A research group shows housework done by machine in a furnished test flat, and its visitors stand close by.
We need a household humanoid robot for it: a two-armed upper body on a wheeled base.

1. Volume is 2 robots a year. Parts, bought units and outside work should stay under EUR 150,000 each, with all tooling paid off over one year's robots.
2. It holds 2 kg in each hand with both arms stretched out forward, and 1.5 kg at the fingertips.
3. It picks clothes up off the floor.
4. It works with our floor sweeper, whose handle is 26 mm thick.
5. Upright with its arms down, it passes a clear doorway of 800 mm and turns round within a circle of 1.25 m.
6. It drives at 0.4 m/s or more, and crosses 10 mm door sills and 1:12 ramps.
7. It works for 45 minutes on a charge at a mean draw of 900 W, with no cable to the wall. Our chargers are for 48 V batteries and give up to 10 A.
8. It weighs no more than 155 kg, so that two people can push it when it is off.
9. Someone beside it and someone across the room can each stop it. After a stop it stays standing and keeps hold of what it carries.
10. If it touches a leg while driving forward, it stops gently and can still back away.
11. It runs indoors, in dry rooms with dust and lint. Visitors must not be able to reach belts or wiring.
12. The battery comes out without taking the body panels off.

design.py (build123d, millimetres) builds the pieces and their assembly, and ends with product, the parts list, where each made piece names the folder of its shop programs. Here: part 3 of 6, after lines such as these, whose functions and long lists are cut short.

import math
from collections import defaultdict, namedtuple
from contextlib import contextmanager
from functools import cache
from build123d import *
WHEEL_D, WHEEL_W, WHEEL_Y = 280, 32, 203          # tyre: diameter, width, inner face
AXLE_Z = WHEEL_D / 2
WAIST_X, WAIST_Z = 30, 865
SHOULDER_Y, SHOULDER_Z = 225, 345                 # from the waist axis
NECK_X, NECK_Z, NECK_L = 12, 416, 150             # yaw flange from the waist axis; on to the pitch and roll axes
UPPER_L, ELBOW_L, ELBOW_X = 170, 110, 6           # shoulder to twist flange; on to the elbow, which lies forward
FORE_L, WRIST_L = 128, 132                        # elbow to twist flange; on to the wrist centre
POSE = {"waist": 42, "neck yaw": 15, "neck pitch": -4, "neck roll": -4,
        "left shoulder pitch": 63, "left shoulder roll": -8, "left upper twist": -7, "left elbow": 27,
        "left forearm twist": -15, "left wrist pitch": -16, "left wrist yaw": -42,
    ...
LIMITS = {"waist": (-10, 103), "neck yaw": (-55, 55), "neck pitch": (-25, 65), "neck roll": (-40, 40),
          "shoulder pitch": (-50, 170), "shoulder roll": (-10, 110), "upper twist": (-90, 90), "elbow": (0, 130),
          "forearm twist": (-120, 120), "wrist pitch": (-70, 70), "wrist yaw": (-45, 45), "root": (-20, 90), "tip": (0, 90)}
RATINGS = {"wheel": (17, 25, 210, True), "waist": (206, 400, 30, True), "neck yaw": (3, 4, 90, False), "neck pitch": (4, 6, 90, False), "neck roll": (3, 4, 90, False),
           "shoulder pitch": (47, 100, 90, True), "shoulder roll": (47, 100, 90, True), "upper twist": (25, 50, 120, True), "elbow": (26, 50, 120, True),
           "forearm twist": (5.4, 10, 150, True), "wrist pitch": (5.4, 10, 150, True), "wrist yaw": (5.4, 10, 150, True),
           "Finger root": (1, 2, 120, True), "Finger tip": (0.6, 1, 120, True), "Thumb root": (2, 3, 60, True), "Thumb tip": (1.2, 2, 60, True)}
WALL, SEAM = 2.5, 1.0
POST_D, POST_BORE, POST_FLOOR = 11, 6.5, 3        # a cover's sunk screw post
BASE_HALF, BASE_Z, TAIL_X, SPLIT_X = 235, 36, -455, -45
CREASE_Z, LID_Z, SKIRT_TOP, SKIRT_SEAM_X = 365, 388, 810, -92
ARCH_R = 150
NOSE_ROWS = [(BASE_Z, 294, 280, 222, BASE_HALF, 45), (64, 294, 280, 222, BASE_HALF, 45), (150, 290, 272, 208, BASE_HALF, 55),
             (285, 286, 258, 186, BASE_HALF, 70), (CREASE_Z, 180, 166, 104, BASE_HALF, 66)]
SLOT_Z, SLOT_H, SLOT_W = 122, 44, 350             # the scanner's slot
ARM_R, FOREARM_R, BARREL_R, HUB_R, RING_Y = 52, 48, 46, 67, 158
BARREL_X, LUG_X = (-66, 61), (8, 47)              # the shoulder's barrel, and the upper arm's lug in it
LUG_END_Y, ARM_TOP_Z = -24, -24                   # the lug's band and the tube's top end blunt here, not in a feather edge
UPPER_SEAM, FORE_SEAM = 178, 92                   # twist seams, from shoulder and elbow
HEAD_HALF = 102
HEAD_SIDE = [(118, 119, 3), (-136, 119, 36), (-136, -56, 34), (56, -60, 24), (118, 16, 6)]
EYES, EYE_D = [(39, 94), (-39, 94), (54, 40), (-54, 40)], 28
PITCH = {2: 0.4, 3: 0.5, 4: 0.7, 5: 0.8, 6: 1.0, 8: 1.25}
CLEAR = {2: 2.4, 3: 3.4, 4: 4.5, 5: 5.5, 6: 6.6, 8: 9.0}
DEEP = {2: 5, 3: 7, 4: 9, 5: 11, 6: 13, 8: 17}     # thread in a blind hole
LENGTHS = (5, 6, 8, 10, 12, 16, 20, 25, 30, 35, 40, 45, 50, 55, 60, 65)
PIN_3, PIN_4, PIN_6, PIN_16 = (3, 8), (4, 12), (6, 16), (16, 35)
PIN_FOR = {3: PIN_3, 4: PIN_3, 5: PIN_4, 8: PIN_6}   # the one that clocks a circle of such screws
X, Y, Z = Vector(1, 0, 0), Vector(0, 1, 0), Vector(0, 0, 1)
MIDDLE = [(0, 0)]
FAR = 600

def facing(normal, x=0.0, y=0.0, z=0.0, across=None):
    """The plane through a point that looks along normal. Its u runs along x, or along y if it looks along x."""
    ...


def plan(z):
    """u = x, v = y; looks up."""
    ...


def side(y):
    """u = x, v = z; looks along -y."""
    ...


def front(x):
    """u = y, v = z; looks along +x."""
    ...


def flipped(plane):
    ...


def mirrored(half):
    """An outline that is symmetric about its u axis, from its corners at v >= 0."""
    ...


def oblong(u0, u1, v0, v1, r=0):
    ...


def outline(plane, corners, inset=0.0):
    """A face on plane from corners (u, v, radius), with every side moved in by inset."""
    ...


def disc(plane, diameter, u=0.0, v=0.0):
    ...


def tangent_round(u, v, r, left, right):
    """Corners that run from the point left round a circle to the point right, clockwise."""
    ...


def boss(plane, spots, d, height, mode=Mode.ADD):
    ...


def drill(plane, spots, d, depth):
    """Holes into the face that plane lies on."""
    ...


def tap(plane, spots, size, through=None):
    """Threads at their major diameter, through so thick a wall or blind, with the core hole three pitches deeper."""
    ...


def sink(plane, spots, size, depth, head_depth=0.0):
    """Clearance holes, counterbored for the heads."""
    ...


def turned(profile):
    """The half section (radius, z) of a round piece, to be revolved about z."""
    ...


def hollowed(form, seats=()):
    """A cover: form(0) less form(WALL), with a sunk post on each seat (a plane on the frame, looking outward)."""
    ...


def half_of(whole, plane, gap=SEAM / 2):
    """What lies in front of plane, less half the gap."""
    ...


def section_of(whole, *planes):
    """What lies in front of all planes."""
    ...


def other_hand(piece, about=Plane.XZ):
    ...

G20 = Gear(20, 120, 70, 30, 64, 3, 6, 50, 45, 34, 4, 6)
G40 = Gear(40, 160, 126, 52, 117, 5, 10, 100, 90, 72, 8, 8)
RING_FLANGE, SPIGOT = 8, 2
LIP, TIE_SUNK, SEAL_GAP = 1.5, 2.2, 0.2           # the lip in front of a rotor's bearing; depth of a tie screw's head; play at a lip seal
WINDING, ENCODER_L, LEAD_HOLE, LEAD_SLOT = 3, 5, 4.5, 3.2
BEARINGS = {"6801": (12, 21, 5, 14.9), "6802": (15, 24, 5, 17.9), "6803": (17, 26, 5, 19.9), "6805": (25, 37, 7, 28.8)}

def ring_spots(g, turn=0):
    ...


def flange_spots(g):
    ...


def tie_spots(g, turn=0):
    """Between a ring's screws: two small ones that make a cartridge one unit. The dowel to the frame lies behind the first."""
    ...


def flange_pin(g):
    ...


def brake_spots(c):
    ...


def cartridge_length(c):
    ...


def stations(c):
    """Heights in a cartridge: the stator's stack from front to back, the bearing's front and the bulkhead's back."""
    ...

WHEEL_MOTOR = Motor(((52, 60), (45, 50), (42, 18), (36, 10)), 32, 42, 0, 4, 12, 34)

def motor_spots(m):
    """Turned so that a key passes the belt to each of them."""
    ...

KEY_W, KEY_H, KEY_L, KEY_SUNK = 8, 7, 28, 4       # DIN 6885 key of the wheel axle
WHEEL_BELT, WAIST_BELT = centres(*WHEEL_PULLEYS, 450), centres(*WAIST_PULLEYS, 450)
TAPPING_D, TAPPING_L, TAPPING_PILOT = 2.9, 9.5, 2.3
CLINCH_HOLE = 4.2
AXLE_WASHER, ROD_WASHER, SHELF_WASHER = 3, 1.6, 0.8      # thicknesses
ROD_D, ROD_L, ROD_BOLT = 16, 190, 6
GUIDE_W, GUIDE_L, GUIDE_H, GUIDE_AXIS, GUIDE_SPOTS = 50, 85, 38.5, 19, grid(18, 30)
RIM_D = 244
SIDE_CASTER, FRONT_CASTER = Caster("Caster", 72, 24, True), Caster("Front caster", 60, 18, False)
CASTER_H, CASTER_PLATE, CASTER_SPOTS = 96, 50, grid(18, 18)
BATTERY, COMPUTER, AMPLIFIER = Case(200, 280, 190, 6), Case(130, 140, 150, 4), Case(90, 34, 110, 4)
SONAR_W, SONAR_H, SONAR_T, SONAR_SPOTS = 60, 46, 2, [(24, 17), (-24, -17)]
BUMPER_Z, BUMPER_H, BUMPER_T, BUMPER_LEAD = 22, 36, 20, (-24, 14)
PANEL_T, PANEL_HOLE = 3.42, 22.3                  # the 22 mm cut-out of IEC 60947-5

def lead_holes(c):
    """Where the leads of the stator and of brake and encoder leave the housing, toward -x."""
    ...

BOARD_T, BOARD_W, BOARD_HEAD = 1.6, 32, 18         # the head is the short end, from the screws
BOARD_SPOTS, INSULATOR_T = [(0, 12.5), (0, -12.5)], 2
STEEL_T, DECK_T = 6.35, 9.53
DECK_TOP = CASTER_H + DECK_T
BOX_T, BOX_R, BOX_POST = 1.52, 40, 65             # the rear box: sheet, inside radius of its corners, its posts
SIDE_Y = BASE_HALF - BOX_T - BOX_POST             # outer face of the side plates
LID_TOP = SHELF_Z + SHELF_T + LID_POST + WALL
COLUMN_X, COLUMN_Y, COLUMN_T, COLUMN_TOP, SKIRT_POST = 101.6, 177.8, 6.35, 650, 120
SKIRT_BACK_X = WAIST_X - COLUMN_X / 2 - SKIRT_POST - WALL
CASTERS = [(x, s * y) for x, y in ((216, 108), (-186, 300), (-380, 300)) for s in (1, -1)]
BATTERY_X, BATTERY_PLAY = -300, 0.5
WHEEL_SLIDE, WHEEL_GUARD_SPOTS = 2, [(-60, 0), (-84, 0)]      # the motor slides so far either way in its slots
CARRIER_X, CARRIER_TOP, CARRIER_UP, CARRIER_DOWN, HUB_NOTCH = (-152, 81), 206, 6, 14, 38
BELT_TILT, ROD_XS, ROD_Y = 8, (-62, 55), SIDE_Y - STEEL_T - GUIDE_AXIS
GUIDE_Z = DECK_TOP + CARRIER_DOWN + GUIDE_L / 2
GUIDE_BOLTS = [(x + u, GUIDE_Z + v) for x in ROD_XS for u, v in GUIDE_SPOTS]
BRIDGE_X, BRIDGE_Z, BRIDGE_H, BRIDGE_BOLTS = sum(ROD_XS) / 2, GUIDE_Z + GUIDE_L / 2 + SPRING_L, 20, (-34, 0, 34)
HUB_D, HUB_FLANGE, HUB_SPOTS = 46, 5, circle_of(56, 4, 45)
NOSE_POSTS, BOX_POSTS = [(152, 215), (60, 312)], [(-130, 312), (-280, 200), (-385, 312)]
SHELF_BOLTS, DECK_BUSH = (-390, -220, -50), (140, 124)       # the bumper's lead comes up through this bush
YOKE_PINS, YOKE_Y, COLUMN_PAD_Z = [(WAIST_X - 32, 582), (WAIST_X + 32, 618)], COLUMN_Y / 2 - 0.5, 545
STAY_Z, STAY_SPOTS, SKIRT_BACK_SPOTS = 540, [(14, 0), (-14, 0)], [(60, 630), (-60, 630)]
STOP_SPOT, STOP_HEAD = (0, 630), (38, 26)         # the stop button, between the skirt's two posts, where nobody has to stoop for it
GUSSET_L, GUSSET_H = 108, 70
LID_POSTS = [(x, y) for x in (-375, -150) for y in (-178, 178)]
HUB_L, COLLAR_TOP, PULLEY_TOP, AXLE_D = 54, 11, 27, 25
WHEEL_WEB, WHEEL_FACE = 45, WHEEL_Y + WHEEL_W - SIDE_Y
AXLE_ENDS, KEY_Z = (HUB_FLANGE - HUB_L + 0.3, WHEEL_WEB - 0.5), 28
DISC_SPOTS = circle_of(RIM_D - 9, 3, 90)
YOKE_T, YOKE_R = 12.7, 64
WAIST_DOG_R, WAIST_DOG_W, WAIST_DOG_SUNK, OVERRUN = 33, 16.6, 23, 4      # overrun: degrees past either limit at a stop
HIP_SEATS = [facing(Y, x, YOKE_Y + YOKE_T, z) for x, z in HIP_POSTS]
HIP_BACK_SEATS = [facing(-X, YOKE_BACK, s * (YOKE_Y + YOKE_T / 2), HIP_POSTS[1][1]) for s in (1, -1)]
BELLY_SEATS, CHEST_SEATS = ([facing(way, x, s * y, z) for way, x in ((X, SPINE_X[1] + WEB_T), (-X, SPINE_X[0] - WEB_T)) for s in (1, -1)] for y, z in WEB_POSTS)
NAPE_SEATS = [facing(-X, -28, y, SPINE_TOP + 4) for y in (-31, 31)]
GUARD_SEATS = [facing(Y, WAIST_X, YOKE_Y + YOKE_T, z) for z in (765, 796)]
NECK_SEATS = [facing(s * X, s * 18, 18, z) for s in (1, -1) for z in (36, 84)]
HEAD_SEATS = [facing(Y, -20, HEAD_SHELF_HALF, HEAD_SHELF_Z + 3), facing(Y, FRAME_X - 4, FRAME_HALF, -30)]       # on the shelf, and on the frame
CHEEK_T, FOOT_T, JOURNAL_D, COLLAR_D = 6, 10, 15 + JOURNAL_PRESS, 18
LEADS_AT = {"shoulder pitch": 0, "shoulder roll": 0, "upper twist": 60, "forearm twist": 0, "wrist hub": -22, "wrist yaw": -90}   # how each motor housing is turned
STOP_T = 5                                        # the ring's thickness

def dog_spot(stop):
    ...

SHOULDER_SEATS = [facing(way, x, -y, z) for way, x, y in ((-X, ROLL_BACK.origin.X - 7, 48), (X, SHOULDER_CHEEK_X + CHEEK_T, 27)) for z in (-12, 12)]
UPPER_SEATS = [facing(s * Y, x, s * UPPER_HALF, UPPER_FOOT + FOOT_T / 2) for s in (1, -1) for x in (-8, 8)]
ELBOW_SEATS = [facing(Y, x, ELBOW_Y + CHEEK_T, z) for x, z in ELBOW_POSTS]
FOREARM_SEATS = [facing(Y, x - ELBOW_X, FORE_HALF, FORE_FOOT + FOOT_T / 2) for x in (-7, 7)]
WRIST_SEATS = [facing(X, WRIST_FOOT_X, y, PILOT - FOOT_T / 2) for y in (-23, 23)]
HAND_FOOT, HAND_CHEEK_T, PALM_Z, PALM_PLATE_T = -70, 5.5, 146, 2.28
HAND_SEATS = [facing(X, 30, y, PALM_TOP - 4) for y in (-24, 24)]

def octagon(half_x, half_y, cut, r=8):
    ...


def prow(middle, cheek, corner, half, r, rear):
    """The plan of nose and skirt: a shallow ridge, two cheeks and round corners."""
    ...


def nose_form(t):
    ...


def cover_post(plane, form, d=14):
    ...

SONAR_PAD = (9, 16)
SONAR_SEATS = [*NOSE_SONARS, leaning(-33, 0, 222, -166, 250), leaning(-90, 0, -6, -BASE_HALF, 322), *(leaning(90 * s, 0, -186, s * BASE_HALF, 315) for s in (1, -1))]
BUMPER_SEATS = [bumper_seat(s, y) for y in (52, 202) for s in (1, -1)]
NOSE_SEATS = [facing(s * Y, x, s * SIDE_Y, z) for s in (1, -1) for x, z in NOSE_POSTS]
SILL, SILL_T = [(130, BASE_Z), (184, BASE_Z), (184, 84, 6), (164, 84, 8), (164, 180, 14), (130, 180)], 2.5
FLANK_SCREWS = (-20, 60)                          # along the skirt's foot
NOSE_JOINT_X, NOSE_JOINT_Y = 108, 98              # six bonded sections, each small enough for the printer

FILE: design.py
@cache
def nose_cover():
    with BuildPart() as nose:
        add(nose_form(0))
        extrude(outline(plan(SLOT_Z - SLOT_H / 2 - 18), mirrored([(301, 0, 120), (285, 106, 220), (246, 190, 12), (200, 190)])), 16)   # lip under the slot
        for s in (1, -1):                         # a sill, which turns up along the wheel arch
            extrude(outline(side(s * BASE_HALF), SILL), SILL_T, both=True)
        add(nose_form(3), mode=Mode.SUBTRACT)
        extrude(outline(plan(CREASE_Z - 20), prow(*NOSE_ROWS[-1][1:], SPLIT_X - 50), 22), 30, mode=Mode.SUBTRACT)
        split(bisect_by=facing(-Z, z=CREASE_Z - SEAM / 2))
        extrude(outline(front(150), oblong(-SLOT_W / 2, SLOT_W / 2, SLOT_Z - SLOT_H / 2, SLOT_Z + SLOT_H / 2, 16)), 200, mode=Mode.SUBTRACT)
        extrude(wheel_arch(side(0)), FAR, both=True, mode=Mode.SUBTRACT)
        for post in NOSE_SEATS:
            add(cover_post(post, nose_form(1.5)))
            boss(post, MIDDLE, CLEAR[3], POST_FLOOR, Mode.SUBTRACT)
            boss(post.offset(POST_FLOOR), MIDDLE, POST_BORE + 1, 100, Mode.SUBTRACT)
        for plane in SONAR_SEATS[:5]:             # a flat pad for each sonar
            extrude(outline(plane, oblong(-SONAR_W / 2 - 4, SONAR_W / 2 + 4, -SONAR_H / 2 - 4, SONAR_H / 2 + 4, 4)), -SONAR_PAD[plane is SONAR_SEATS[0]])
            extrude(outline(plane, oblong(-SONAR_W / 2 - 1, SONAR_W / 2 + 1, -SONAR_H / 2 - 1, SONAR_H / 2 + 1, 2)), 30, mode=Mode.SUBTRACT)
            drill(plane, SONAR_SPOTS, TAPPING_PILOT, 24)
            drill(plane, MIDDLE, 10, 24)
        drill(BUMPER_SEATS[0].offset(1), [BUMPER_LEAD], 6, 11)
        for plane in (skirt_flank(s, x) for s in (1, -1) for x in FLANK_SCREWS):       # lugs for the skirt's flanks
            extrude(outline(plane.offset(-0.2), oblong(-9, 9, -13, 6, 2)), -10)
            drill(plane, MIDDLE, TAPPING_PILOT, 11)
    return nose.part


@cache
def make_nose_middle(way):
    """Over the scanner's slot, or under it."""
    return section_of(nose_cover(), facing(Y, y=-NOSE_JOINT_Y), facing(-Y, y=NOSE_JOINT_Y), facing(way * Z, z=SLOT_Z))


@cache
def make_nose_corner(s):
    return section_of(nose_cover(), facing(s * Y, y=s * NOSE_JOINT_Y), facing(X, NOSE_JOINT_X))


@cache
def make_nose_side(s):
    return section_of(nose_cover(), facing(s * Y, y=s * NOSE_JOINT_Y), facing(-X, NOSE_JOINT_X))


def wheel_arch(plane):
    return outline(plane, [(-ARCH_R, 0), (ARCH_R, 0), (ARCH_R, AXLE_Z + ARCH_R, ARCH_R), (-ARCH_R, AXLE_Z + ARCH_R, ARCH_R)])


SKIRT_ROWS = [(CREASE_Z, 179, 165, 103, 226, 62), (SKIRT_TOP, 99, 90, 50, 146, 46)]
SKIRT_DRAFT = 8                                   # each side widens by so much toward the seam
SCOOP_X, SCOOP_Z = 78, 748                        # the scoop that lets the waist bow
# Under the drum the rim is trimmed on a slant, a seam's width clear of the belly when the waist lies on its forward stop
BELLY_X, BOW_STOP = 40, LIMITS["waist"][1] + OVERRUN
RIM_TRIM = Plane(Pos(WAIST_X, 0, WAIST_Z) * Rot(0, BOW_STOP, 0) * front(BELLY_X + SEAM).location)


def between(low, high, z):
    return [a + (b - a) * (z - low[0]) / (high[0] - low[0]) for a, b in zip(low, high)]


@cache
def skirt_front_form(t, past=0):
    """The skirt's outside, t further in, and drawn on past its trimmed edges."""
    with BuildPart() as form:
        sections = []
        for z in (CREASE_Z - past, SKIRT_TOP + past):
            _, middle, cheek, corner, half, r = between(*SKIRT_ROWS, z)
            flare = SKIRT_DRAFT * (corner - SKIRT_SEAM_X + past + t) / (corner - SKIRT_SEAM_X)
            corners = mirrored([(middle, 0, 120), (cheek, half * 0.45, 220), (corner, half, r), (SKIRT_SEAM_X - past - t, half + flare)])
            sections.append(outline(plan(z), corners, t))
        loft(sections, ruled=True)
        loft([outline(front(SCOOP_X - t), oblong(-46, 46, SCOOP_Z + 8, SKIRT_TOP + 90, 14), -0.6 * t),
              outline(front(SCOOP_X + 50 - t), oblong(-71, 71, SCOOP_Z - 52, SKIRT_TOP + 90, 24), -0.6 * t)], mode=Mode.SUBTRACT)
        scoop = [face for face in form.faces() if face.center().Z > SCOOP_Z - 40 and abs(face.center().Y) < 65 and abs(face.normal_at().Z) < 0.99]
        fillet([edge for edge in form.edges() if sum(edge in face.edges() for face in scoop) == 1 and edge.center().Z < SKIRT_TOP + past - 1], 7 - t)
    return form.part


VENTS, VENT_D = [(y, z) for y in range(7, 60, 14) for z in range(610, 690, 14)], 5        # the grille, which lets the base's warm air out


def skirt_seat(s, y=36, z=STAY_Z):
    """A place on the inside of the skirt's flat front, on side s, looking outward."""
    def point(across, height):
        _, middle, cheek, _, half, _ = between(*SKIRT_ROWS, height)
        return Vector(middle + (cheek - middle) * across / (0.45 * half), s * across, height)
    normal = (point(y + 1, z) - point(y, z)).cross(point(y, z + 1) - point(y, z)).normalized() * s
    return Plane(point(y, z) - normal * WALL, Y.cross(normal), normal)


def skirt_flank(s, x, z=CREASE_Z + 10):
    """A place on the inside of the skirt's flank, on side s, looking outward, with its v upward."""
    def point(along, height):
        _, _, _, corner, half, _ = between(*SKIRT_ROWS, height)
        return Vector(along, s * (half + SKIRT_DRAFT * (corner - along) / (corner - SKIRT_SEAM_X)), height)
    across = (point(x - s, z) - point(x, z)).normalized()
    normal = across.cross(point(x, z + 1) - point(x, z)).normalized()
    return Plane(point(x, z) - normal * WALL, across, normal)


@cache
def make_skirt_stay():
    """Holds the skirt off the column."""
    foot = facing(X, WAIST_X + COLUMN_X / 2, 0, STAY_Z)
    with BuildPart() as stay:
        extrude(outline(foot, oblong(-42, 42, -22, 12, 6)), 6)
        for s in (1, -1):
            extrude(disc(skirt_seat(s), 13), -75)
        split(bisect_by=foot)
        sink(foot.offset(6), STAY_SPOTS, 4, 6)
        for s in (1, -1):
            drill(skirt_seat(s), MIDDLE, TAPPING_PILOT, 10)
    return stay.part


@cache
def make_skirt_front():
    with BuildPart() as skirt:
        add(skirt_front_form(0))
        add(skirt_front_form(WALL, 10), mode=Mode.SUBTRACT)
        extrude(outline(RIM_TRIM, oblong(-HIP_SLOT, HIP_SLOT, 0, FAR)), -BELLY_X, mode=Mode.SUBTRACT)
        for s in (1, -1):
            for plane in (skirt_seat(s), *(skirt_flank(s, x) for x in FLANK_SCREWS)):
                drill(plane.offset(WALL + 1), MIDDLE, CLEAR[3], WALL + 2)
            for y, z in VENTS:
                drill(skirt_seat(s, y, z).offset(WALL + 1), MIDDLE, VENT_D, WALL + 2)
    return skirt.part


@cache
def skirt_back_form(t, past=0):
    with BuildPart() as form:
        sections = []
        for z in (LID_TOP + SEAM - past, SKIRT_TOP + past):
            half = between(*SKIRT_ROWS, z)[4] + SKIRT_DRAFT
            start = SKIRT_SEAM_X - SEAM
            sections.append(outline(plan(z), mirrored([(start + past + t, half + (past + t) * 0.8), (SKIRT_BACK_X, half - 0.8 * (start - SKIRT_BACK_X), 30)]), t))
        loft(sections, ruled=True)
    return form.part


@cache
def make_skirt_back():
    with BuildPart() as skirt:
        add(skirt_back_form(0))
        add(skirt_back_form(WALL, 10), mode=Mode.SUBTRACT)
        sink(front(SKIRT_BACK_X + WALL), SKIRT_BACK_SPOTS, 4, WALL)
        drill(front(SKIRT_BACK_X + WALL), [STOP_SPOT], PANEL_HOLE, WALL)
    return skirt.part


@cache
def make_stop_plate():
    """Lies on the skirt's back, and takes a blow on the stop button to the skirt's posts."""
    with BuildPart() as plate:
        extrude(outline(front(SKIRT_BACK_X - PANEL_T), oblong(-74, 74, 600, 660, 8)), PANEL_T)
        sink(front(SKIRT_BACK_X), SKIRT_BACK_SPOTS, 4, PANEL_T)
        drill(front(SKIRT_BACK_X), [STOP_SPOT], PANEL_HOLE, PANEL_T)
    return plate.part


@cache
def lid_form(t, past=0):
    """A tray upside down, open toward the skirt."""
    lean, top = 0.12, LID_TOP - t
    with BuildPart() as form:
        loft([outline(plan(z), [(TAIL_X - 3 + 0.4 * shrink, s * (BASE_HALF + 3 - shrink), 45 - 0.2 * shrink) for s in (1, -1)]
                      + [(SKIRT_SEAM_X - 4 + past + t, s * (BASE_HALF + 3 - shrink)) for s in (-1, 1)], t)
              for z in (LID_Z + SEAM - past, top) for shrink in [lean * (z - LID_Z)]], ruled=True)
        fillet([e for e in form.edges().group_by(Axis.Z)[-1] if e.center().X < SKIRT_SEAM_X - 10], 24 - t)
    return form.part


@cache
def make_lid():
    with BuildPart() as lid:
        add(lid_form(0))
        add(lid_form(WALL, 10), mode=Mode.SUBTRACT)
        sink(plan(LID_TOP), LID_POSTS, 4, WALL)
    return lid.part


PANEL_HALF, PANEL_Z = 56, 250                     # the opening for the rear panel, and the vent panel under it
# The battery goes in and out by a hatch in the tail
HATCH_HALF, HATCH_Z, HATCH_LAP = 146, (102, 301), 14
HATCH_SPOTS = [(s * (HATCH_HALF + HATCH_LAP / 2), z) for s in (1, -1) for z in (126, 280)]
PANEL_SPOTS = [(y, z) for y in (-64, 64) for z in (HATCH_Z[1] + 11, LID_Z - 12)]
VENT_PANEL_SPOTS = [(y, z) for y in (-64, 64) for z in (PANEL_Z + 2, HATCH_Z[1] - 9)]
PANEL_PARTS = [("Main switch", -28, 323, (24, 18)), ("Charge socket", 28, 323, (26, 13)),
               ("Reset button", -38, 362, (24, 13)), ("Release button", 38, 362, (24, 13))]
# Notches in the box's sides for the casters' outriggers: from x, to x, height. The front one opens into the wheel arch.
BOX_NOTCHES = [(-218, -130, DECK_TOP + GUSSET_H + 4), (-411, -348, DECK_TOP + 4)]


@cache
def make_rear_panel():
    with BuildPart() as panel:
        extrude(outline(front(TAIL_X + BOX_T), oblong(-72, 72, HATCH_Z[1] + SEAM / 2, LID_Z - 2, 4)), PANEL_T)
        inside = front(TAIL_X + BOX_T + PANEL_T)
        tap(inside, PANEL_SPOTS, 3, PANEL_T)
        drill(inside, [(y, z) for _, y, z, _ in PANEL_PARTS], PANEL_HOLE, PANEL_T)
    return panel.part


@cache
def make_vent_panel():
    with BuildPart() as panel:
        extrude(outline(front(TAIL_X), oblong(-72, 72, PANEL_Z - 8, HATCH_Z[1] - SEAM / 2, 4)), PANEL_T)
        inside = front(TAIL_X + PANEL_T)
        tap(inside, VENT_PANEL_SPOTS, 3, PANEL_T)
        for z in (264, 275, 286):
            extrude(outline(inside, oblong(-44, 44, z - 2, z + 2, 1.9)), -PANEL_T, mode=Mode.SUBTRACT)
    return panel.part


@cache
def make_hatch():
    (low, high), half = HATCH_Z, HATCH_HALF + HATCH_LAP
    with BuildPart() as hatch:
        corners = [(half, low - HATCH_LAP, 8), (half, high + 3, 8), (PANEL_HALF, high + 3, 2), (PANEL_HALF, PANEL_Z, 5)]
        extrude(outline(front(TAIL_X - BOX_T), [*corners, *((-y, *rest) for y, *rest in reversed(corners))]), BOX_T)
        sink(front(TAIL_X), HATCH_SPOTS + VENT_PANEL_SPOTS, 3, BOX_T)
    return hatch.part


@cache
def make_wheel_disc():
    with BuildPart() as cover:
        revolve(turned([(0, 0), (RIM_D / 2 + 1, 0), (RIM_D / 2 + 1, 4.2, 2), (0, 4.2)]), Axis.Z)
        sink(plan(4.2), DISC_SPOTS, 3, 4.2, 1.8)
    return cover.part


@cache
def make_rear_box():
    with BuildPart() as box:
        for t, mode in ((0, Mode.ADD), (BOX_T, Mode.SUBTRACT)):
            corners = mirrored([(SPLIT_X - SEAM + 2 * t, BASE_HALF), (TAIL_X, BASE_HALF, BOX_R + BOX_T)])
            extrude(outline(plan(BASE_Z), corners, t), LID_Z - BASE_Z, mode=mode)
        extrude(wheel_arch(side(0)), FAR, both=True, mode=Mode.SUBTRACT)
        extrude(outline(side(0), oblong(SKIRT_SEAM_X - SEAM, 0, CREASE_Z - 0.2, FAR)), FAR, both=True, mode=Mode.SUBTRACT)
        for x0, x1, top in BOX_NOTCHES:
            extrude(outline(side(0), [(x0, 0), (x1, 0), (x1, top, 6), (x0, top, 6)]), FAR, both=True, mode=Mode.SUBTRACT)
        extrude(outline(front(TAIL_X), [(-PANEL_HALF, FAR), (-PANEL_HALF, PANEL_Z, 5), (PANEL_HALF, PANEL_Z, 5), (PANEL_HALF, FAR)]), BOX_T, mode=Mode.SUBTRACT)
        extrude(outline(front(TAIL_X), oblong(-HATCH_HALF, HATCH_HALF, *HATCH_Z, 4)), BOX_T, mode=Mode.SUBTRACT)
        sink(front(TAIL_X + BOX_T), PANEL_SPOTS, 3, BOX_T)
        drill(front(TAIL_X + BOX_T), HATCH_SPOTS, CLINCH_HOLE, BOX_T)
        sink(side(-BASE_HALF), BOX_POSTS, 4, 2 * BASE_HALF)
        for plane in SONAR_SEATS[-2:]:
            drill(plane, SONAR_SPOTS, TAPPING_PILOT, BOX_T)
            drill(plane, MIDDLE, 10, BOX_T)
    return box.part


@cache
def guard_form(t):
    """Over the waist's belt."""
    low = WAIST_Z - WAIST_BELT - 25
    with BuildPart() as form:
        top = tangent_round(WAIST_X, WAIST_Z, 42, (WAIST_X - 23, low), (WAIST_X + 23, low))
        extrude(outline(side(YOKE_Y + YOKE_T + 25 - t), [(*top[0], 18), *top[1:3], (*top[3], 18)], t), 25)
    return form.part


@cache
def make_belt_guard():
    with BuildPart() as guard:
        add(hollowed(guard_form, GUARD_SEATS))
        extrude(outline(side(0), oblong(53, 90, 768, SKIRT_TOP + 3, 4)), -FAR, mode=Mode.SUBTRACT)       # the skirt shuts it here
    return guard.part


HIP_Y, HIP_SLOT = 160, 60
HIP_PLAN = mirrored([(102, 96, 14), (58, HIP_Y, 26), (-101, HIP_Y, 30), (-141, HIP_Y - 34, 30)])
HIP_ROOF = mirrored([(62, 84, 14), (36, 126, 26), (-70, 126, 30), (-104, 96, 30)])


@cache
def hip_form(t):
    low = SKIRT_TOP + SEAM - 2 * t
    with BuildPart() as form:
        loft([outline(plan(low), HIP_PLAN, t), outline(plan(WAIST_Z + 46 - t / 2), HIP_PLAN, t), outline(plan(WAIST_Z + 80 - t), HIP_ROOF, t / 2)], ruled=True)
    return form.part


@cache
def make_hip_cover_left():
    with BuildPart() as hip:
        add(hollowed(hip_form, HIP_SEATS + HIP_BACK_SEATS[:1]))
        extrude(outline(plan(SKIRT_TOP - 5), oblong(-58, 200, -HIP_SLOT, HIP_SLOT, 10)), 200, mode=Mode.SUBTRACT)
        split(bisect_by=facing(Y, y=SEAM / 4))
    return hip.part


@cache
def make_hip_cover_right():
    return other_hand(make_hip_cover_left())


# ================================================================ covers of torso and head
DRUM_R, DRUM_HALF, CHEST_Z = 68, 57, 214
BELLY_ROWS = [(96, -60, 44, 62, 14), (138, -98, 58, 99.5, 22), (CHEST_Z, -94, 64, 98, 28)]   # height, back, front, half width, radius


@cache
def belly_form(t):
    with BuildPart() as form:
        loft([outline(plan(z + t * (z != 138)), oblong(back, nose, -half, half, r), t * 1.15) for z, back, nose, half, r in BELLY_ROWS], ruled=True)
        extrude(disc(side(0), 2 * (DRUM_R - t)), DRUM_HALF - t, both=True)
        extrude(outline(plan(0), oblong(-56, BELLY_X, -DRUM_HALF, DRUM_HALF, 8), t), 120)
    return form.part


@cache
def belly_cover():
    with BuildPart() as belly:
        add(hollowed(belly_form, BELLY_SEATS))
        extrude(disc(side(0), G40.pcd - 6), FAR, both=True, mode=Mode.SUBTRACT)
        for y in (-28, 28):                       # the two lines round the drum
            with BuildSketch(side(y)):
                Circle(DRUM_R + 2)
                Circle(DRUM_R - 1, mode=Mode.SUBTRACT)
                Rectangle(200, 100, align=(Align.CENTER, Align.MIN), mode=Mode.SUBTRACT)
            extrude(amount=1, both=True, mode=Mode.SUBTRACT)
    return belly.part


@cache
def make_belly_front():
    return half_of(belly_cover(), front(0))


@cache
def make_belly_back():
    return half_of(belly_cover(), facing(-X))


CHEST_MIDDLE = [(58, CHEST_Z - 20, 4), (90, 290, 120), (90, 412, 62), (-40, 434, 90), (-106, 424, 30), (-106, 290, 60), (-92, CHEST_Z - 20, 4)]
CHEST_SIDE = [(48, 258, 30), (82, 300, 50), (82, 410, 62), (-40, 430, 80), (-92, 416, 30), (-92, 300, 40), (-62, 258, 30)]
NECK_D, CHEST_JOINT_Y = 72, 90
CHEST_VENTS = [(y, z) for y in (-28, 28) for z in (223, 230, 237)]        # slots under the breast plate


@cache
def chest_form(t):
    with BuildPart() as form:
        loft([outline(side(y), corners, t) for y, corners in ((-146 + t, CHEST_SIDE), (-92, CHEST_MIDDLE), (92, CHEST_MIDDLE), (146 - t, CHEST_SIDE))], ruled=True)
        for s in (1, -1):                         # the rings round the shoulders
            loft([disc(side(s * y), 2 * (r - t), 0, SHOULDER_Z) for y, r in ((120, HUB_R + 9), (RING_Y + t, HUB_R + 8))])
        if not t:                                 # the breast plate
            loft([outline(front(x), oblong(-half, half, 296 - high, 296 + high, 12)) for x, half, high in ((78, 78, 40), (98, 68, 31))])
            extrude(outline(front(98), oblong(-56, 56, 296 - 21, 296 + 21, 6)), -1.5, mode=Mode.SUBTRACT)          # its sunk panel
        split(bisect_by=plan(CHEST_Z + SEAM / 2 - t))
    return form.part


@cache
def chest_cover():
    with BuildPart() as chest:
        add(hollowed(chest_form, CHEST_SEATS + NAPE_SEATS))
        r = NECK_D / 2 + 5                        # the neckline, pointed at the front
        extrude(outline(plan(385), tangent_round(NECK_X, 0, r, (76, -8), (76, 8))), 80, mode=Mode.SUBTRACT)
        for y, z in CHEST_VENTS:
            extrude(outline(front(50), oblong(y - 18, y + 18, z - 1.5, z + 1.5, 1.4)), 40, mode=Mode.SUBTRACT)
    return chest.part


@cache
def make_chest_middle(way):
    """way is 1 for the front and -1 for the back. Each is bonded from three sections, to fit the printer"""
    return section_of(half_of(chest_cover(), facing(way * X)), facing(Y, y=-CHEST_JOINT_Y), facing(-Y, y=CHEST_JOINT_Y))


@cache
def make_chest_wing(way, s):
    return section_of(half_of(chest_cover(), facing(way * X)), facing(s * Y, y=s * CHEST_JOINT_Y))


@cache
def neck_form(t):
    with BuildPart() as form:
        boss(plan(2 - 2 * t), MIDDLE, NECK_D - 2 * t, NECK_L - 46 + t)
        extrude(outline(side(29 - t), [(-34, 90), (34, 90), (34, NECK_L + 34, 34), (-34, NECK_L + 34, 34)], t), 59 - 2 * t)
    return form.part


@cache
def neck_cover():
    with BuildPart() as neck:
        add(hollowed(neck_form, NECK_SEATS))
        drill(facing(Y, 0, 40, NECK_L), MIDDLE, 62, 20)
        extrude(outline(plan(NECK_L + 20), oblong(-20, 20, -24, 0, 6)), 20, mode=Mode.SUBTRACT)           # the head's cables come out here
    return neck.part


@cache
def make_neck_cover_front():
    return half_of(neck_cover(), front(0))


@cache
def make_neck_cover_back():
    return half_of(neck_cover(), facing(-X))

HEAD_CHEEK = [(118, 101, 3), (-120, 101, 24), (-120, -50, 26), (54, -54, 24), (118, 22, 6)]
CROWN = oblong(-72, 36, -26, 26, 20)              # the opening for the all-round camera


@cache
def head_form(t):
    with BuildPart() as form:
        rows = ((t - HEAD_HALF, HEAD_CHEEK), (-80, HEAD_SIDE), (80, HEAD_SIDE), (HEAD_HALF - t, HEAD_CHEEK))
        loft([outline(side(y), corners, t) for y, corners in rows], ruled=True)
    return form.part


@cache
def make_head_shell_left():
    with BuildPart() as head:
        add(hollowed(head_form, HEAD_SEATS))
        drill(front(125), EYES, EYE_D, 14)
        extrude(outline(plan(100), CROWN), 30, mode=Mode.SUBTRACT)
        extrude(outline(plan(-70), oblong(-104, 114, -76, 76, 24)), 76, mode=Mode.SUBTRACT)               # room for the neck
        extrude(outline(plan(-70), oblong(-48, 48, -96, 96, 20)), 30, mode=Mode.SUBTRACT)
        extrude(outline(front(-145), oblong(-46, 46, -90, 46, 14)), 48, mode=Mode.SUBTRACT)               # open at the nape
        low = HEAD_SEATS[1]                       # this post stands in the neck's room
        boss(low, MIDDLE, POST_D, 6)
        boss(low, MIDDLE, CLEAR[3], POST_FLOOR, Mode.SUBTRACT)
        boss(low.offset(POST_FLOOR), MIDDLE, POST_BORE, 6, Mode.SUBTRACT)
        split(bisect_by=facing(Y, y=SEAM / 8))
    return head.part


@cache
def make_head_shell_right():
    return other_hand(make_head_shell_left())


# ================================================================ covers of the arm
@cache
def shoulder_form(t):
    """For the left side: the hub lies toward -y, the roll axis along x."""
    rear, nose = BARREL_X
    with BuildPart() as form:
        extrude(disc(front(rear + t), 2 * (BARREL_R - t)), nose - rear - 2 * t)
        fillet(form.edges().filter_by(GeomType.CIRCLE).sort_by(Axis.X)[0], 8 - t)
        fillet(form.edges().filter_by(GeomType.CIRCLE).sort_by(Axis.X)[-1], 12 - t)
        y = RING_Y + SEAM - SHOULDER_Y
        loft([outline(side(y - t), oblong(-HUB_R, HUB_R, -HUB_R, HUB_R, HUB_R - 1), t),
              outline(side(y + 9), oblong(-HUB_R, HUB_R, -HUB_R, HUB_R, HUB_R - 1), t),
              outline(side(-14), oblong(rear + 0.5, nose - 0.5, -40, 40, 14), t * 1.05)], ruled=True)
    return form.part


@cache
def shoulder_cover():
    with BuildPart() as cover:
        add(hollowed(shoulder_form, SHOULDER_SEATS))
        extrude(disc(front(LUG_X[0] - SEAM), 2 * (BARREL_R + SEAM)), LUG_X[1] - LUG_X[0] + 2 * SEAM, mode=Mode.SUBTRACT)
        extrude(outline(front(LUG_X[0] - SEAM), oblong(-40, 0, -70, 70)), LUG_X[1] - LUG_X[0] + 2 * SEAM, mode=Mode.SUBTRACT)
    return cover.part


@cache
def make_shoulder_cover_front():
    return half_of(shoulder_cover(), front(sum(LUG_X) / 2))


@cache
def make_shoulder_cover_back():
    return half_of(shoulder_cover(), facing(-X, sum(LUG_X) / 2))


@cache
def upper_arm_form(t):
    """For the left side: a tube whose top lies round the shoulder's barrel, and the lug that runs in it."""
    with BuildPart() as form:
        boss(plan(-UPPER_SEAM + SEAM / 2 - t), MIDDLE, 2 * (ARM_R - t), UPPER_SEAM)
        shape = [(-ARM_R - 6, -200), (ARM_R + 6, -200), (ARM_R + 6, -112), (41, -14), (-2, -14), (-2, -45), (-ARM_R - 6, -89)]
        extrude(outline(front(0), shape, t), FAR, both=True, mode=Mode.INTERSECT)
        extrude(disc(front(0), 2 * (BARREL_R + 1.5 + t)), FAR, both=True, mode=Mode.SUBTRACT)
        split(bisect_by=facing(-Z, z=ARM_TOP_Z))
        extrude(disc(front(LUG_X[0] + t), 2 * (BARREL_R - t)), LUG_X[1] - LUG_X[0] - 2 * t)
        extrude(outline(front(LUG_X[0] + t), oblong(-24, 24, -72, 0), t), LUG_X[1] - LUG_X[0] - 2 * t)
    return form.part


@cache
def upper_arm_cover():
    with BuildPart() as cover:
        add(hollowed(upper_arm_form, UPPER_SEATS))
        extrude(disc(front(0), 2 * BARREL_R - 12), 60, mode=Mode.SUBTRACT)
        way_in = [(0, 0), (0, 37), (LUG_END_Y, 37), (LUG_END_Y, 60), (-60, 60), (-60, -60)]                # for reducer and cable
        extrude(outline(front(0), way_in), 60, mode=Mode.SUBTRACT)
    return cover.part


@cache
def make_upper_arm_outer_left():
    with BuildPart() as cover:
        add(upper_arm_cover())
        extrude(outline(front(0), oblong(-100, SEAM / 4, -UPPER_SEAM - 1, 0)), FAR, both=True, mode=Mode.SUBTRACT)
    return cover.part


@cache
def make_upper_arm_inner_left():
    return half_of(half_of(upper_arm_cover(), facing(-Y)), facing(-Z))


@cache
def make_upper_arm_outer_right():
    return other_hand(make_upper_arm_outer_left())


@cache
def make_upper_arm_inner_right():
    return other_hand(make_upper_arm_inner_left())


TONGUE_R, TONGUE_HALF = 39, 21.5                  # the forearm's knuckle, between the cheeks of the elbow
BEVEL_TILT, BEVEL_Y = 41, 2                       # a plane takes the feather edge off the tube's rim behind the elbow
TONGUE_FOOT = (-36, -28, -48, -43)                # and this cut the one inside, where the knuckle's back meets the tube
CROOK = math.tan(math.radians(90 - LIMITS["elbow"][1] / 2))       # slope of the faces that meet at full flexion


def rounded_square(z, half_x, half_y, r, t):
    return outline(plan(z), oblong(-half_x, half_x, -half_y, half_y, r), t)


@cache
def elbow_form(t):
    top = UPPER_L - UPPER_SEAM - SEAM / 2
    with BuildPart() as crook:
        extrude(outline(side(0), [(ELBOW_X - 1.5 - 1.1 * t, -ELBOW_L), (ELBOW_X - 1.5 - 1.1 * t + 120 * CROOK, 120 - ELBOW_L), (90, 120 - ELBOW_L), (90, -ELBOW_L)]), FAR, both=True)
        extrude(disc(side(0), 2 * (ARM_R - 1 - t), ELBOW_X, -ELBOW_L), FAR, both=True, mode=Mode.SUBTRACT)
    with BuildPart() as form:
        loft([rounded_square(z, ARM_R, half, r, t) for z, half, r in ((top + t, ARM_R, ARM_R - 1), (top - 50, ARM_R - 1, 42), (-ELBOW_L - 60, ARM_R - 4, 34))], ruled=True)
        extrude(outline(side(0), tangent_round(ELBOW_X, -ELBOW_L, ARM_R - 1, (60, 20), (-64, 20)), t), FAR, both=True, mode=Mode.INTERSECT)
        add(crook.part, mode=Mode.SUBTRACT)
    return form.part


@cache
def make_elbow_cover_left():
    with BuildPart() as cover:
        add(hollowed(elbow_form, ELBOW_SEATS))
        slot = [(0, 0), (-46, -39), (-46, -90), (90, -90), (90, 62), (22, 62)]
        extrude(outline(side(0), [(ELBOW_X + u, v - ELBOW_L) for u, v in slot]), TONGUE_HALF + SEAM, both=True, mode=Mode.SUBTRACT)
        split(bisect_by=facing(Y, y=SEAM / 4))
    return cover.part


@cache
def make_elbow_cover_right():
    return other_hand(make_elbow_cover_left())


@cache
def forearm_form(t):
    with BuildPart() as form:
        boss(plan(-FORE_SEAM + SEAM / 2 - t), [(-ELBOW_X, 0)], 2 * (FOREARM_R - t), FORE_SEAM)
        shape = [(-70, -120), (120 * CROOK - 1.5, -120), (20 * CROOK - 1.5, -20), (-70, -20)]
        extrude(outline(side(0), shape, t), FAR, both=True, mode=Mode.INTERSECT)
        extrude(disc(side(0), 2 * (ARM_R + t)), FAR, both=True, mode=Mode.SUBTRACT)
        split(bisect_by=Plane(Pos(0, BEVEL_Y, 0) * Rot(BEVEL_TILT, 0, 0) * side(0).location))
        extrude(outline(side(0), [(-30, -62), (22, -62), (22, TONGUE_R), (-TONGUE_R, TONGUE_R, TONGUE_R), (-TONGUE_R, -20, 40)], t), TONGUE_HALF - t, both=True)
    return form.part


@cache
def make_forearm_cover_left():
    with BuildPart() as cover:
        add(hollowed(forearm_form, FOREARM_SEATS))
        extrude(disc(side(0), G20.d + 2), FAR, both=True, mode=Mode.SUBTRACT)
        extrude(outline(side(0), [(-8, 0), (-8, 50), (40, 50), (40, -25), (0, -25)]), FAR, both=True, mode=Mode.SUBTRACT)
        extrude(outline(side(0), oblong(*TONGUE_FOOT)), TONGUE_HALF - WALL, both=True, mode=Mode.SUBTRACT)
        split(bisect_by=facing(Y, y=SEAM / 4))
    return cover.part


@cache
def make_forearm_cover_right():
    return other_hand(make_forearm_cover_left())


WRIST_R, WRIST_HALF, FORK_GAP = 31, 53, 34
WRIST_ROWS = [(FORE_L - FORE_SEAM - SEAM / 2, FOREARM_R, FOREARM_R, FOREARM_R - 1), (11, 49, WRIST_HALF, 35), (-53, 49, WRIST_HALF, 30), (-WRIST_L - 40, 44, WRIST_HALF, 26)]


@cache
def wrist_form(t):
    with BuildPart() as form:
        loft([rounded_square(z + t * (z > 20), *row, t) for z, *row in WRIST_ROWS], ruled=True)
        right = [(60, 60), (60, 93 - WRIST_L), (WRIST_R + 2, 57 - WRIST_L, 12), (WRIST_R, -WRIST_L - WRIST_R, WRIST_R - 1)]
        extrude(outline(side(0), [*right, *((-u, *rest) for u, *rest in reversed(right))], t), FAR, both=True, mode=Mode.INTERSECT)
    return form.part


@cache
def make_wrist_cover():
    with BuildPart() as cover:
        add(hollowed(wrist_form, WRIST_SEATS))
        extrude(outline(side(0), oblong(-60, 60, -WRIST_L - 60, -WRIST_L + 50)), FORK_GAP, both=True, mode=Mode.SUBTRACT)
        split(bisect_by=front(SEAM / 4))
    return cover.part


HAND_ROWS = [(-50, 46, 40, 14), (-84, 66, 63, 24), (-126, 70, 66, 26), (SEAM / 2 - PALM_Z, 62, 58, 22)]      # height, half sizes, corner cut
EAR_X, EAR_R = 40, 26


@cache
def hand_form(t):
    with BuildPart() as form:
        loft([outline(plan(z - t * (z > -60 or z < -140)), octagon(*row), 1.1 * t) for z, *row in HAND_ROWS], ruled=True)
    return form.part


@cache
def make_hand_cover():
    with BuildPart() as cover:
        add(hollowed(hand_form, HAND_SEATS))
        extrude(outline(front(EAR_X), tangent_round(0, 0, EAR_R, (-EAR_R - 1, -52), (EAR_R + 1, -52))), 3)
        (high, _, near, _), (low, _, far, _) = HAND_ROWS[1:3]
        for s in (1, -1):                         # a sunk panel in each flank
            flat = facing((0, s * (high - low), far - near), 0, s * (near + far) / 2, (high + low) / 2)
            extrude(outline(flat.offset(1), oblong(-24, 24, -15, 15, 3)), -1.8, mode=Mode.SUBTRACT)
        extrude(disc(front(0), 132), EAR_X, mode=Mode.SUBTRACT)                                            # room for the wrist's cheeks
        split(bisect_by=front(SEAM / 4))
    return cover.part


# ================================================================ putting it together
Link = namedtuple("Link", "name frame")
BASE = Link("base", Location())
AT, BODIES = defaultdict(list), defaultdict(list, base=[])
JOINS, JOINTS, COUPLES, DRIVES, TOOLS, CABLES, WHEELS, STOPS, SPRINGS = ([] for _ in range(9))
STEPS = [[]]
SIDES = (("left", 1), ("right", -1))


def located(where):
    return where.location if isinstance(where, Plane) else where


def point(frame, *at):
    return [round(v, 3) for v in (frame * Pos(*at)).position]


def heading(frame, way):
    return [round(v, 6) for v in (frame * Pos(way)).position - frame.position]


def put(piece, link, where=Location()):
    """Places a copy on a link, and gives its name."""
    AT[piece].append(link.frame * located(where))
    BODIES[link.name].append(name := f"{piece}-{len(AT[piece])}")
    return name


def step(copies, frame, *moves):
    """The next step of assembly; moves lead from the place outward, in frame."""
    if len(moves) > 1:
        STEPS[-1].append({"put": copies, "path": [heading(frame, move) for move in moves]})
    else:
        STEPS[-1].append({"put": copies, "from": heading(frame, moves[0].normalized()), "travel": moves[0].length})


def fit(piece, link, where, *moves):
    """Places a copy and puts it in, by moves in its own coordinates."""
    name = put(piece, link, where)
    step([name], link.frame * located(where), *moves)
    return name


@contextmanager
def aside(name, frame, *moves):
    """What is put in meanwhile is built on the bench, and comes in as one."""
    STEPS.append([])
    yield
    steps = STEPS.pop()
    STEPS[-1].append({"group": name, "steps": steps})
    step(["@" + name], frame, *moves)


def screw_in(link, where, spots, size, grip, through=None, kind="Cap screw", behind=False, room=6):
    """Screws whose heads bear on the plane where, each as long as its thread allows. behind: they come from its other side."""
    reach = grip + (through or DEEP[size] - 1.5 * PITCH[size])
    length = max(n for n in LENGTHS if n <= reach + 0.01)
    piece = kind if kind == "Tapping screw" else f"{kind} M{size}x{length} with lock patch"      # nylon patch, DIN 267-28
    names = [put(piece, link, located(where) * Pos(u, v) * Rot(180 * behind, 0, 0)) for u, v in spots]
    step(names, link.frame * located(where), Z * ((length + room) * (-1 if behind else 1)))


def fit_dowels(link, holder, where, spots, pin, way=Z, join="press"):
    """Half way into holder, whose face lies on the plane where; they come from way.

    In the outputs of reducers and neck actuators, whose bearings a press would dent, they are bonded with anaerobic retaining compound.
    """
    d, length = pin
    names = [put(f"Dowel {d}x{length}", link, located(where) * Pos(u, v, -length / 2)) for u, v in spots]
    step(names, link.frame * located(where), way * (length + 2))
    JOINS.extend([name, holder, join] for name in names)


def screw_cover(link, way, seats, where=Location()):
    for plane in seats:
        if plane.z_dir.dot(way) > 0.9:
            screw_in(link, where * plane.offset(POST_FLOOR).location, MIDDLE, 3, POST_FLOOR, 5, room=26)


def cover(piece, link, way, seats, where=Location(), travel=120, moves=()):
    """A cover comes on from way, and is screwed to the seats that look that way."""
    fit(piece, link, where, *(moves or [way * travel]))
    screw_cover(link, way, seats, where)


def hinge(name, parent, where, axis, kind=None):
    """A link that turns on parent about axis at where. With kind it stands at its pose, and has that kind's limits."""
    frame = parent.frame * located(where)
    JOINTS.append({"name": name, "type": "hinge", "on": parent.name, "moves": name + " link", "at": point(frame, 0, 0, 0), "axis": heading(frame, axis)})
    if kind:
        JOINTS[-1]["range"] = [limit - POSE[name] for limit in LIMITS[kind]]
        frame *= Location((0, 0, 0), axis, POSE[name])
    return Link(name + " link", frame)


def drive(joint, kind, by):
    rated, peak, speed, brake = RATINGS[kind]
    DRIVES.append({"joint": joint, "by": by, "rated": rated, "peak": peak, "speed": speed, "brake": brake})


def spinning(name, joint, parent, where):
    """A rotor that turns without end about z of where, counted the same way round as joint."""
    axis = next(Vector(j["axis"]) for j in JOINTS if j["name"] == joint)
    return hinge(name, parent, where, Z * math.copysign(1, axis.dot(Vector(heading(parent.frame * located(where), Z)))))


def bearing(number, housing, shaft, where, way=Z):
    """Both rings of a ball bearing; where is given on the housing's link."""
    outer = put(f"Bearing {number} outer ring", housing, where)
    inner = put(f"Bearing {number} inner ring", Link(shaft.name, housing.frame), where)
    step([outer, inner], housing.frame * located(where), way * 60)
    return outer, inner


def fit_board(piece, link, plane):
    fit("Board insulator", link, plane, Z * 20)
    fit(piece, link, plane.offset(INSULATOR_T), Z * 20)
    screw_in(link, plane.offset(INSULATOR_T + BOARD_T), BOARD_SPOTS, 3, INSULATOR_T + BOARD_T, 4.5)


def fit_cartridge(c, joint, parent, where, child, child_where, through, stop=None, stop_turn=0, tapped=False):
    """Builds a cartridge on the bench and screws it to parent, with its output on child. Gives stator and rotor."""
    g, n, frame = c.gear, c.gear.size, parent.frame * located(where)
    here, rotor = Link(parent.name, frame * Rot(0, 0, LEADS_AT[joint.split(" ", 1)[1]])), spinning(joint + " rotor", joint, parent, where)
    bulkhead, back = stations(c)[3], -cartridge_length(c)
    with aside(joint + " cartridge", frame, Z * 90):
        housing = fit(f"Motor housing {n}" + " tapped" * tapped, here, Location(), Z * 10)
        fit_grommets(here, housing, lead_holes(c)[:1])
        outer, inner = bearing(c.bearing, here, rotor, Pos(0, 0, bulkhead), -Z)
        stator = fit(f"Stator {n}", here, Location(), Z * 40)
        with aside(joint + " rotor set", frame, Z * 60):
            shaft = fit(f"Rotor shaft {n}", rotor, Location(), Z * 10)
            magnets = fit(f"Rotor {n}", rotor, Location(), Z * 40)
        for fixed, turning in ((f"Brake {n}", f"Brake disc {n}"), (f"Encoder head {n}", f"Encoder ring {n}")):
            step(pair := [put(fixed, here), put(turning, rotor)], frame, Z * -30)
            JOINS.append([pair[1], shaft, "glue"])
        screw_in(here, plan(bulkhead - c.brake - ENCODER_L), brake_spots(c), 2, c.brake + ENCODER_L, LIP + BEARINGS[c.bearing][2], behind=True)
        JOINS.append([fit("Grommet", here, lead_holes(c)[1], Z * 8), housing, "glue"])         # threaded on the lead, and bedded in silicone, which shuts the slot
        output, generator = put(f"Reducer {n} output", child, child_where), put(f"Wave generator {n}", rotor)
        step([put(f"Reducer {n} ring", here), output, generator], frame, Z * 50)
        if tapped:
            screw_in(here, plan(RING_FLANGE - g.length), ring_spots(g), g.bolt, RING_FLANGE, room=30)
        else:
            screw_in(here, plan(RING_FLANGE - TIE_SUNK - g.length), tie_spots(g), 2, RING_FLANGE - TIE_SUNK, room=30)
            fit_dowels(here, housing, plan(back), tie_spots(g)[:1], PIN_3, -Z)
        sleeve = fit(f"Cable sleeve {n}", child, child_where, Z * 100)
        fit_dowels(child, output, child_where, flange_pin(g), PIN_FOR[g.flange_bolt], join="glue")
    if stop:
        fit(stop.piece, Link(parent.name, frame), Rot(0, 0, stop_turn), Z * 40)
    if tapped:
        screw_in(here, plan(back + 3 - through), ring_spots(g), g.bolt, through - 3, behind=True)
    else:
        grip = RING_FLANGE + STOP_T * bool(stop)
        screw_in(here, plan(grip - g.length), ring_spots(g), g.bolt, grip + c.can, through, room=30)
    JOINS.extend([[outer, housing, "press"], [inner, shaft, "press"], [stator, housing, "glue"], [magnets, shaft, "glue"], [generator, shaft, "glue"], [sleeve, output, "glue"]])
    COUPLES.append({"follows": joint + " rotor", "drive": joint, "ratio": -g.ratio, "between": [generator, output], "unit": True})
    return [stator, magnets]                      # stator, magnets, hubs and wave generator are bonded: a cartridge is changed whole


def fit_fork(piece, link, stop, plane, move):
    """A fork comes with its stop screw in it."""
    with aside(f"{link.name} fork", link.frame, move):
        fork = fit(piece, link, Location(), Z * 10)
        screw_in(link, plane, dog_spot(stop), stop.dog, 0, FOOT_T)
    return fork


def on_output(g, link, plane, thick, room=6):
    screw_in(link, plane.offset(thick), flange_spots(g), g.flange_bolt, thick, room=room)


def fit_grommets(link, holder, places, piece="Grommet"):
    JOINS.extend([fit(piece, link, where, Z * 8), holder, "press"] for where in places)


def fit_belt(piece, link, large, small):
    """large and small: the pulleys' places in the product's frame."""
    plane = Plane(large.position, small.position - large.position, heading(large, Z))
    name = put(piece, Link(link.name, Location()), plane)
    STEPS[-1].append({"put": [name], "in_place": "wound"})        # an endless belt, which slides on with its pulleys and is then tensioned
    return name


def fit_belt_drive(tag, g, m, joint, parent, out, child, child_out, motor_seat, thick, sunk, way_in):
    """A reducer and a housed motor on one face of a cheek, and the belt between them on the other."""
    here, back = Link(parent.name, parent.frame * out.location), flipped(out).offset(g.length)
    fast, spindle = spinning(joint + " input", joint, parent, back), spinning(joint + " motor", joint, parent, motor_seat)
    with aside(joint + " reducer", here.frame, way_in):
        ring, output = put(f"{tag} reducer ring", here), put(f"{tag} reducer output", child, child_out)
        step([ring, output, shaft := put(f"{tag} input shaft", Link(fast.name, here.frame))], here.frame, Z * 10)
        fit_dowels(here, ring, plan(-g.length), tie_spots(g)[:1], PIN_FOR[g.bolt], -Z)
        fit_dowels(child, output, child_out, flange_pin(g), PIN_FOR[g.flange_bolt], join="glue")
    screw_in(here, plan(RING_FLANGE - g.length), ring_spots(g), g.bolt, RING_FLANGE, thick)
    step(motor := [put(f"{tag} motor", parent, motor_seat), put(f"{tag} motor shaft", spindle)], spindle.frame, Z * -80)
    screw_in(parent, motor_seat.offset(thick - sunk), motor_spots(m), m.bolt, thick - sunk)
    lift = Pos(0, 0, thick + 1)
    small, large = fit(f"{tag} motor pulley", spindle, lift, Z * 30), fit(f"{tag} pulley", fast, lift, Z * 30)
    belt = fit_belt(f"{tag} belt", parent, fast.frame * lift, spindle.frame * lift)
    JOINS.extend([[small, motor[1], "glue"], [large, shaft, "glue"]])                          # on flats, with retaining compound
    COUPLES.append({"follows": joint + " input", "drive": joint, "ratio": -g.ratio, "between": [shaft, output], "unit": True})
    COUPLES.append({"follows": joint + " motor", "drive": joint + " input", "between": [small, large], "belt": belt})
    return motor


def fit_cheek(piece, link, carried, trunnion_on, seat_plane, way, where=Location()):
    """A cheek with its bearing goes over a trunnion."""
    with aside(f"{link.name} cheek", link.frame * where, way * 40):
        cheek = fit(piece, link, where, Z * 10)
        outer, inner = bearing("6802", link, carried, where * seat_plane.offset(-BEARINGS["6802"][2]).location)
    JOINS.extend([[outer, cheek, "press"], [inner, trunnion_on, "press"]])


def flank(s):
    """Where a side plate and a wheel carrier lie."""
    return side(s * (SIDE_Y - STEEL_T / 2) + STEEL_T / 2)


def spring_carrier(carrier, s, blocks, plate, deck, side_plate):
    """Rods, springs and bridge go in from above once the carrier is in its window."""
    joint, rods, top = carrier.name.replace("carrier", "suspension"), [(x, s * ROD_Y) for x in ROD_XS], GUIDE_Z + GUIDE_L / 2
    step([put("Guide rod", BASE, Pos(x, y, DECK_TOP)) for x, y in rods], BASE.frame, Z * 240)
    for x, y in rods:
        SPRINGS.append({"copy": fit("Wheel spring", BASE, Pos(x, y, top), Z * 130), "from": [BASE.name, [x, y, BRIDGE_Z]], "to": [carrier.name, [x, y, top]]})
    fit("Spring bridge", BASE, Pos(BRIDGE_X, s * (SIDE_Y - STEEL_T), BRIDGE_Z) * Rot(0, 0, 90 - 90 * s), Z * 60)
    screw_in(BASE, side(s * SIDE_Y), [(BRIDGE_X + x, BRIDGE_Z + BRIDGE_H / 2) for x in BRIDGE_BOLTS], 5, STEEL_T, behind=s > 0)
    step([put("Rod washer", BASE, Pos(x, y, CASTER_H - ROD_WASHER)) for x, y in rods], BASE.frame, Z * -10)
    screw_in(BASE, plan(CASTER_H - ROD_WASHER), rods, ROD_BOLT, DECK_T + ROD_WASHER, behind=True)
    JOINTS.append({"name": joint, "type": "slide", "on": BASE.name, "moves": carrier.name, "at": [*rods[0], GUIDE_Z], "axis": list(Z), "range": [-CARRIER_DOWN, CARRIER_UP]})
    STOPS.extend([{"joint": joint, "at": -CARRIER_DOWN, "between": [blocks[0], deck]}, {"joint": joint, "at": CARRIER_UP, "between": [plate, side_plate]}])


def build_chassis():
    """Gives the deck, the column and the side plates."""
    deck, column, plates = fit("Deck", BASE, Location(), Z * 10), fit("Column", BASE, Location(), Z * 50), {}
    web, fender = fit("Fender web", BASE, Location(), Z * -30), fit("Fender", BASE, Location(), Z * -20)
    JOINS.extend([[column, deck, "weld"], [web, deck, "weld"], [fender, web, "weld"]])         # MIG fillets
    for s in (1, -1):
        rail = fit("Battery rail", BASE, Pos(0, s * (BATTERY.width / 2 + BATTERY_PLAY), DECK_TOP + STEEL_T * (s < 0)) * Rot(90 - 90 * s, 0, 0), Z * (s * 30))
        plates[s] = fit("Side plate", BASE, flank(s), Y * 50)
        gusset = fit("Gusset", BASE, facing(s * X, -186 - s * STEEL_T / 2, s * SIDE_Y, DECK_TOP, s * Y), Y * 80)
        JOINS.extend([[rail, deck, "weld"], [plates[s], deck, "weld"], [gusset, deck, "weld"], [gusset, plates[s], "weld"]])
    fit_grommets(BASE, deck, [Pos(*DECK_BUSH, DECK_TOP)], "Cable bush")
    for k, (x, y) in enumerate(CASTERS, 1):
        c, fork = FRONT_CASTER if x > 0 else SIDE_CASTER, hinge(f"caster {k} swivel", BASE, Pos(x, y, CASTER_H - 13), Z)
        wheel = hinge(f"caster {k} wheel", fork, Pos(-c.trail, 0, c.d / 2 - CASTER_H + 13), Y)
        parts = [put(f"{c.piece} plate", BASE, Pos(x, y)), put(f"{c.piece} fork", fork, Pos(0, 0, 13 - CASTER_H)), put(f"{c.piece} wheel", wheel, Rot(90, 0, 0))]
        step(parts, BASE.frame, Z * -100)
        screw_in(BASE, Pos(x, y, DECK_TOP), CASTER_SPOTS, 5, DECK_T, 6.5)
        WHEELS.append([f"caster {k} wheel", parts[2]])
    return deck, column, plates


def build_wheel(name, s, deck, side_plate):
    joint, face, carrier = f"{name} wheel", facing(s * Y, 0, s * SIDE_Y, AXLE_Z), Link(f"{name} carrier", Location())
    wheel, here = hinge(joint, carrier, face, s * Z), Link(carrier.name, face.location)
    along_belt = Link(carrier.name, face.location * Rot(0, 0, s * BELT_TILT))
    motor_seat = Plane(along_belt.frame * Pos(-WHEEL_BELT, 0, -STEEL_T))
    spindle = spinning(joint + " motor", joint, carrier, motor_seat)
    with aside(carrier.name, here.frame, Z * 170):
        plate = fit("Wheel carrier", carrier, flank(s), Z * 10)
        blocks = [fit("Guide block", carrier, facing(-s * Y, x, s * (SIDE_Y - STEEL_T), GUIDE_Z), Z * 20) for x in ROD_XS]
        screw_in(carrier, side(s * SIDE_Y), GUIDE_BOLTS, 5, STEEL_T, behind=s > 0)
        step(motor := [put("Wheel motor", carrier, motor_seat), put("Wheel motor shaft", spindle)], here.frame, Z * -80)
        screw_in(carrier, motor_seat.offset(STEEL_T), motor_spots(WHEEL_MOTOR), WHEEL_MOTOR.bolt, STEEL_T)
        with aside(joint + " hub", here.frame, Z * 80):
            housing, width, end = fit("Axle housing", here, Location(), Z * 10), BEARINGS["6805"][2], HUB_FLANGE - HUB_L
            rings = [bearing("6805", here, wheel, Pos(0, 0, HUB_FLANGE - width))]
            axle = fit("Axle", wheel, Location(), Z * 70)
            fit("Axle spacer", wheel, Pos(0, 0, end + width), Z * -60)
            rings.append(bearing("6805", here, wheel, Pos(0, 0, end), -Z))
            fit("Axle washer", wheel, Pos(0, 0, end - AXLE_WASHER), Z * -10)
            screw_in(wheel, plan(end - AXLE_WASHER), MIDDLE, 8, AXLE_WASHER, behind=True)
        screw_in(here, plan(HUB_FLANGE), HUB_SPOTS, 5, HUB_FLANGE, 7)
    JOINS.extend(join for outer, inner in rings for join in ([outer, housing, "press"], [inner, axle, "press"]))
    spring_carrier(carrier, s, blocks, plate, deck, side_plate)
    fit("Axle key", wheel, facing(X, AXLE_D / 2 - KEY_SUNK, 0, KEY_Z, Z), Z * 20)
    lift = Pos(0, 0, STEEL_T + COLLAR_TOP)
    large, small = fit("Wheel pulley", wheel, Pos(0, 0, COLLAR_TOP), Z * 50), fit("Wheel motor pulley", spindle, lift, Z * 30)
    belt = fit_belt("Wheel belt", carrier, wheel.frame * Pos(0, 0, COLLAR_TOP), spindle.frame * lift)
    fit("Wheel belt guard", along_belt, Location(), Z * 50)
    screw_in(along_belt, plan(POST_FLOOR), WHEEL_GUARD_SPOTS, 3, POST_FLOOR, 5, room=32)
    with aside(joint + " and tyre", wheel.frame, Z * 60):
        rim = fit("Wheel", wheel, Location(), Z * 10)
        tyre = fit("Tyre", wheel, Pos(0, 0, WHEEL_Y - SIDE_Y), Z * 40)
    fit("Axle washer", wheel, Pos(0, 0, WHEEL_WEB), Z * 30)
    screw_in(wheel, plan(WHEEL_WEB + AXLE_WASHER), MIDDLE, 8, AXLE_WASHER)
    fit("Wheel disc", wheel, Pos(0, 0, WHEEL_FACE), Z * 20)
    screw_in(wheel, plan(WHEEL_FACE + 2.4), DISC_SPOTS, 3, 2.4, kind="Button screw")
    JOINS.extend([[small, motor[1], "glue"], [tyre, rim, "glue"]])
    COUPLES.append({"follows": joint + " motor", "drive": joint, "between": [small, large], "belt": belt})
    WHEELS.insert(0, [joint, tyre])
    drive(joint, "wheel", motor)
    return carrier
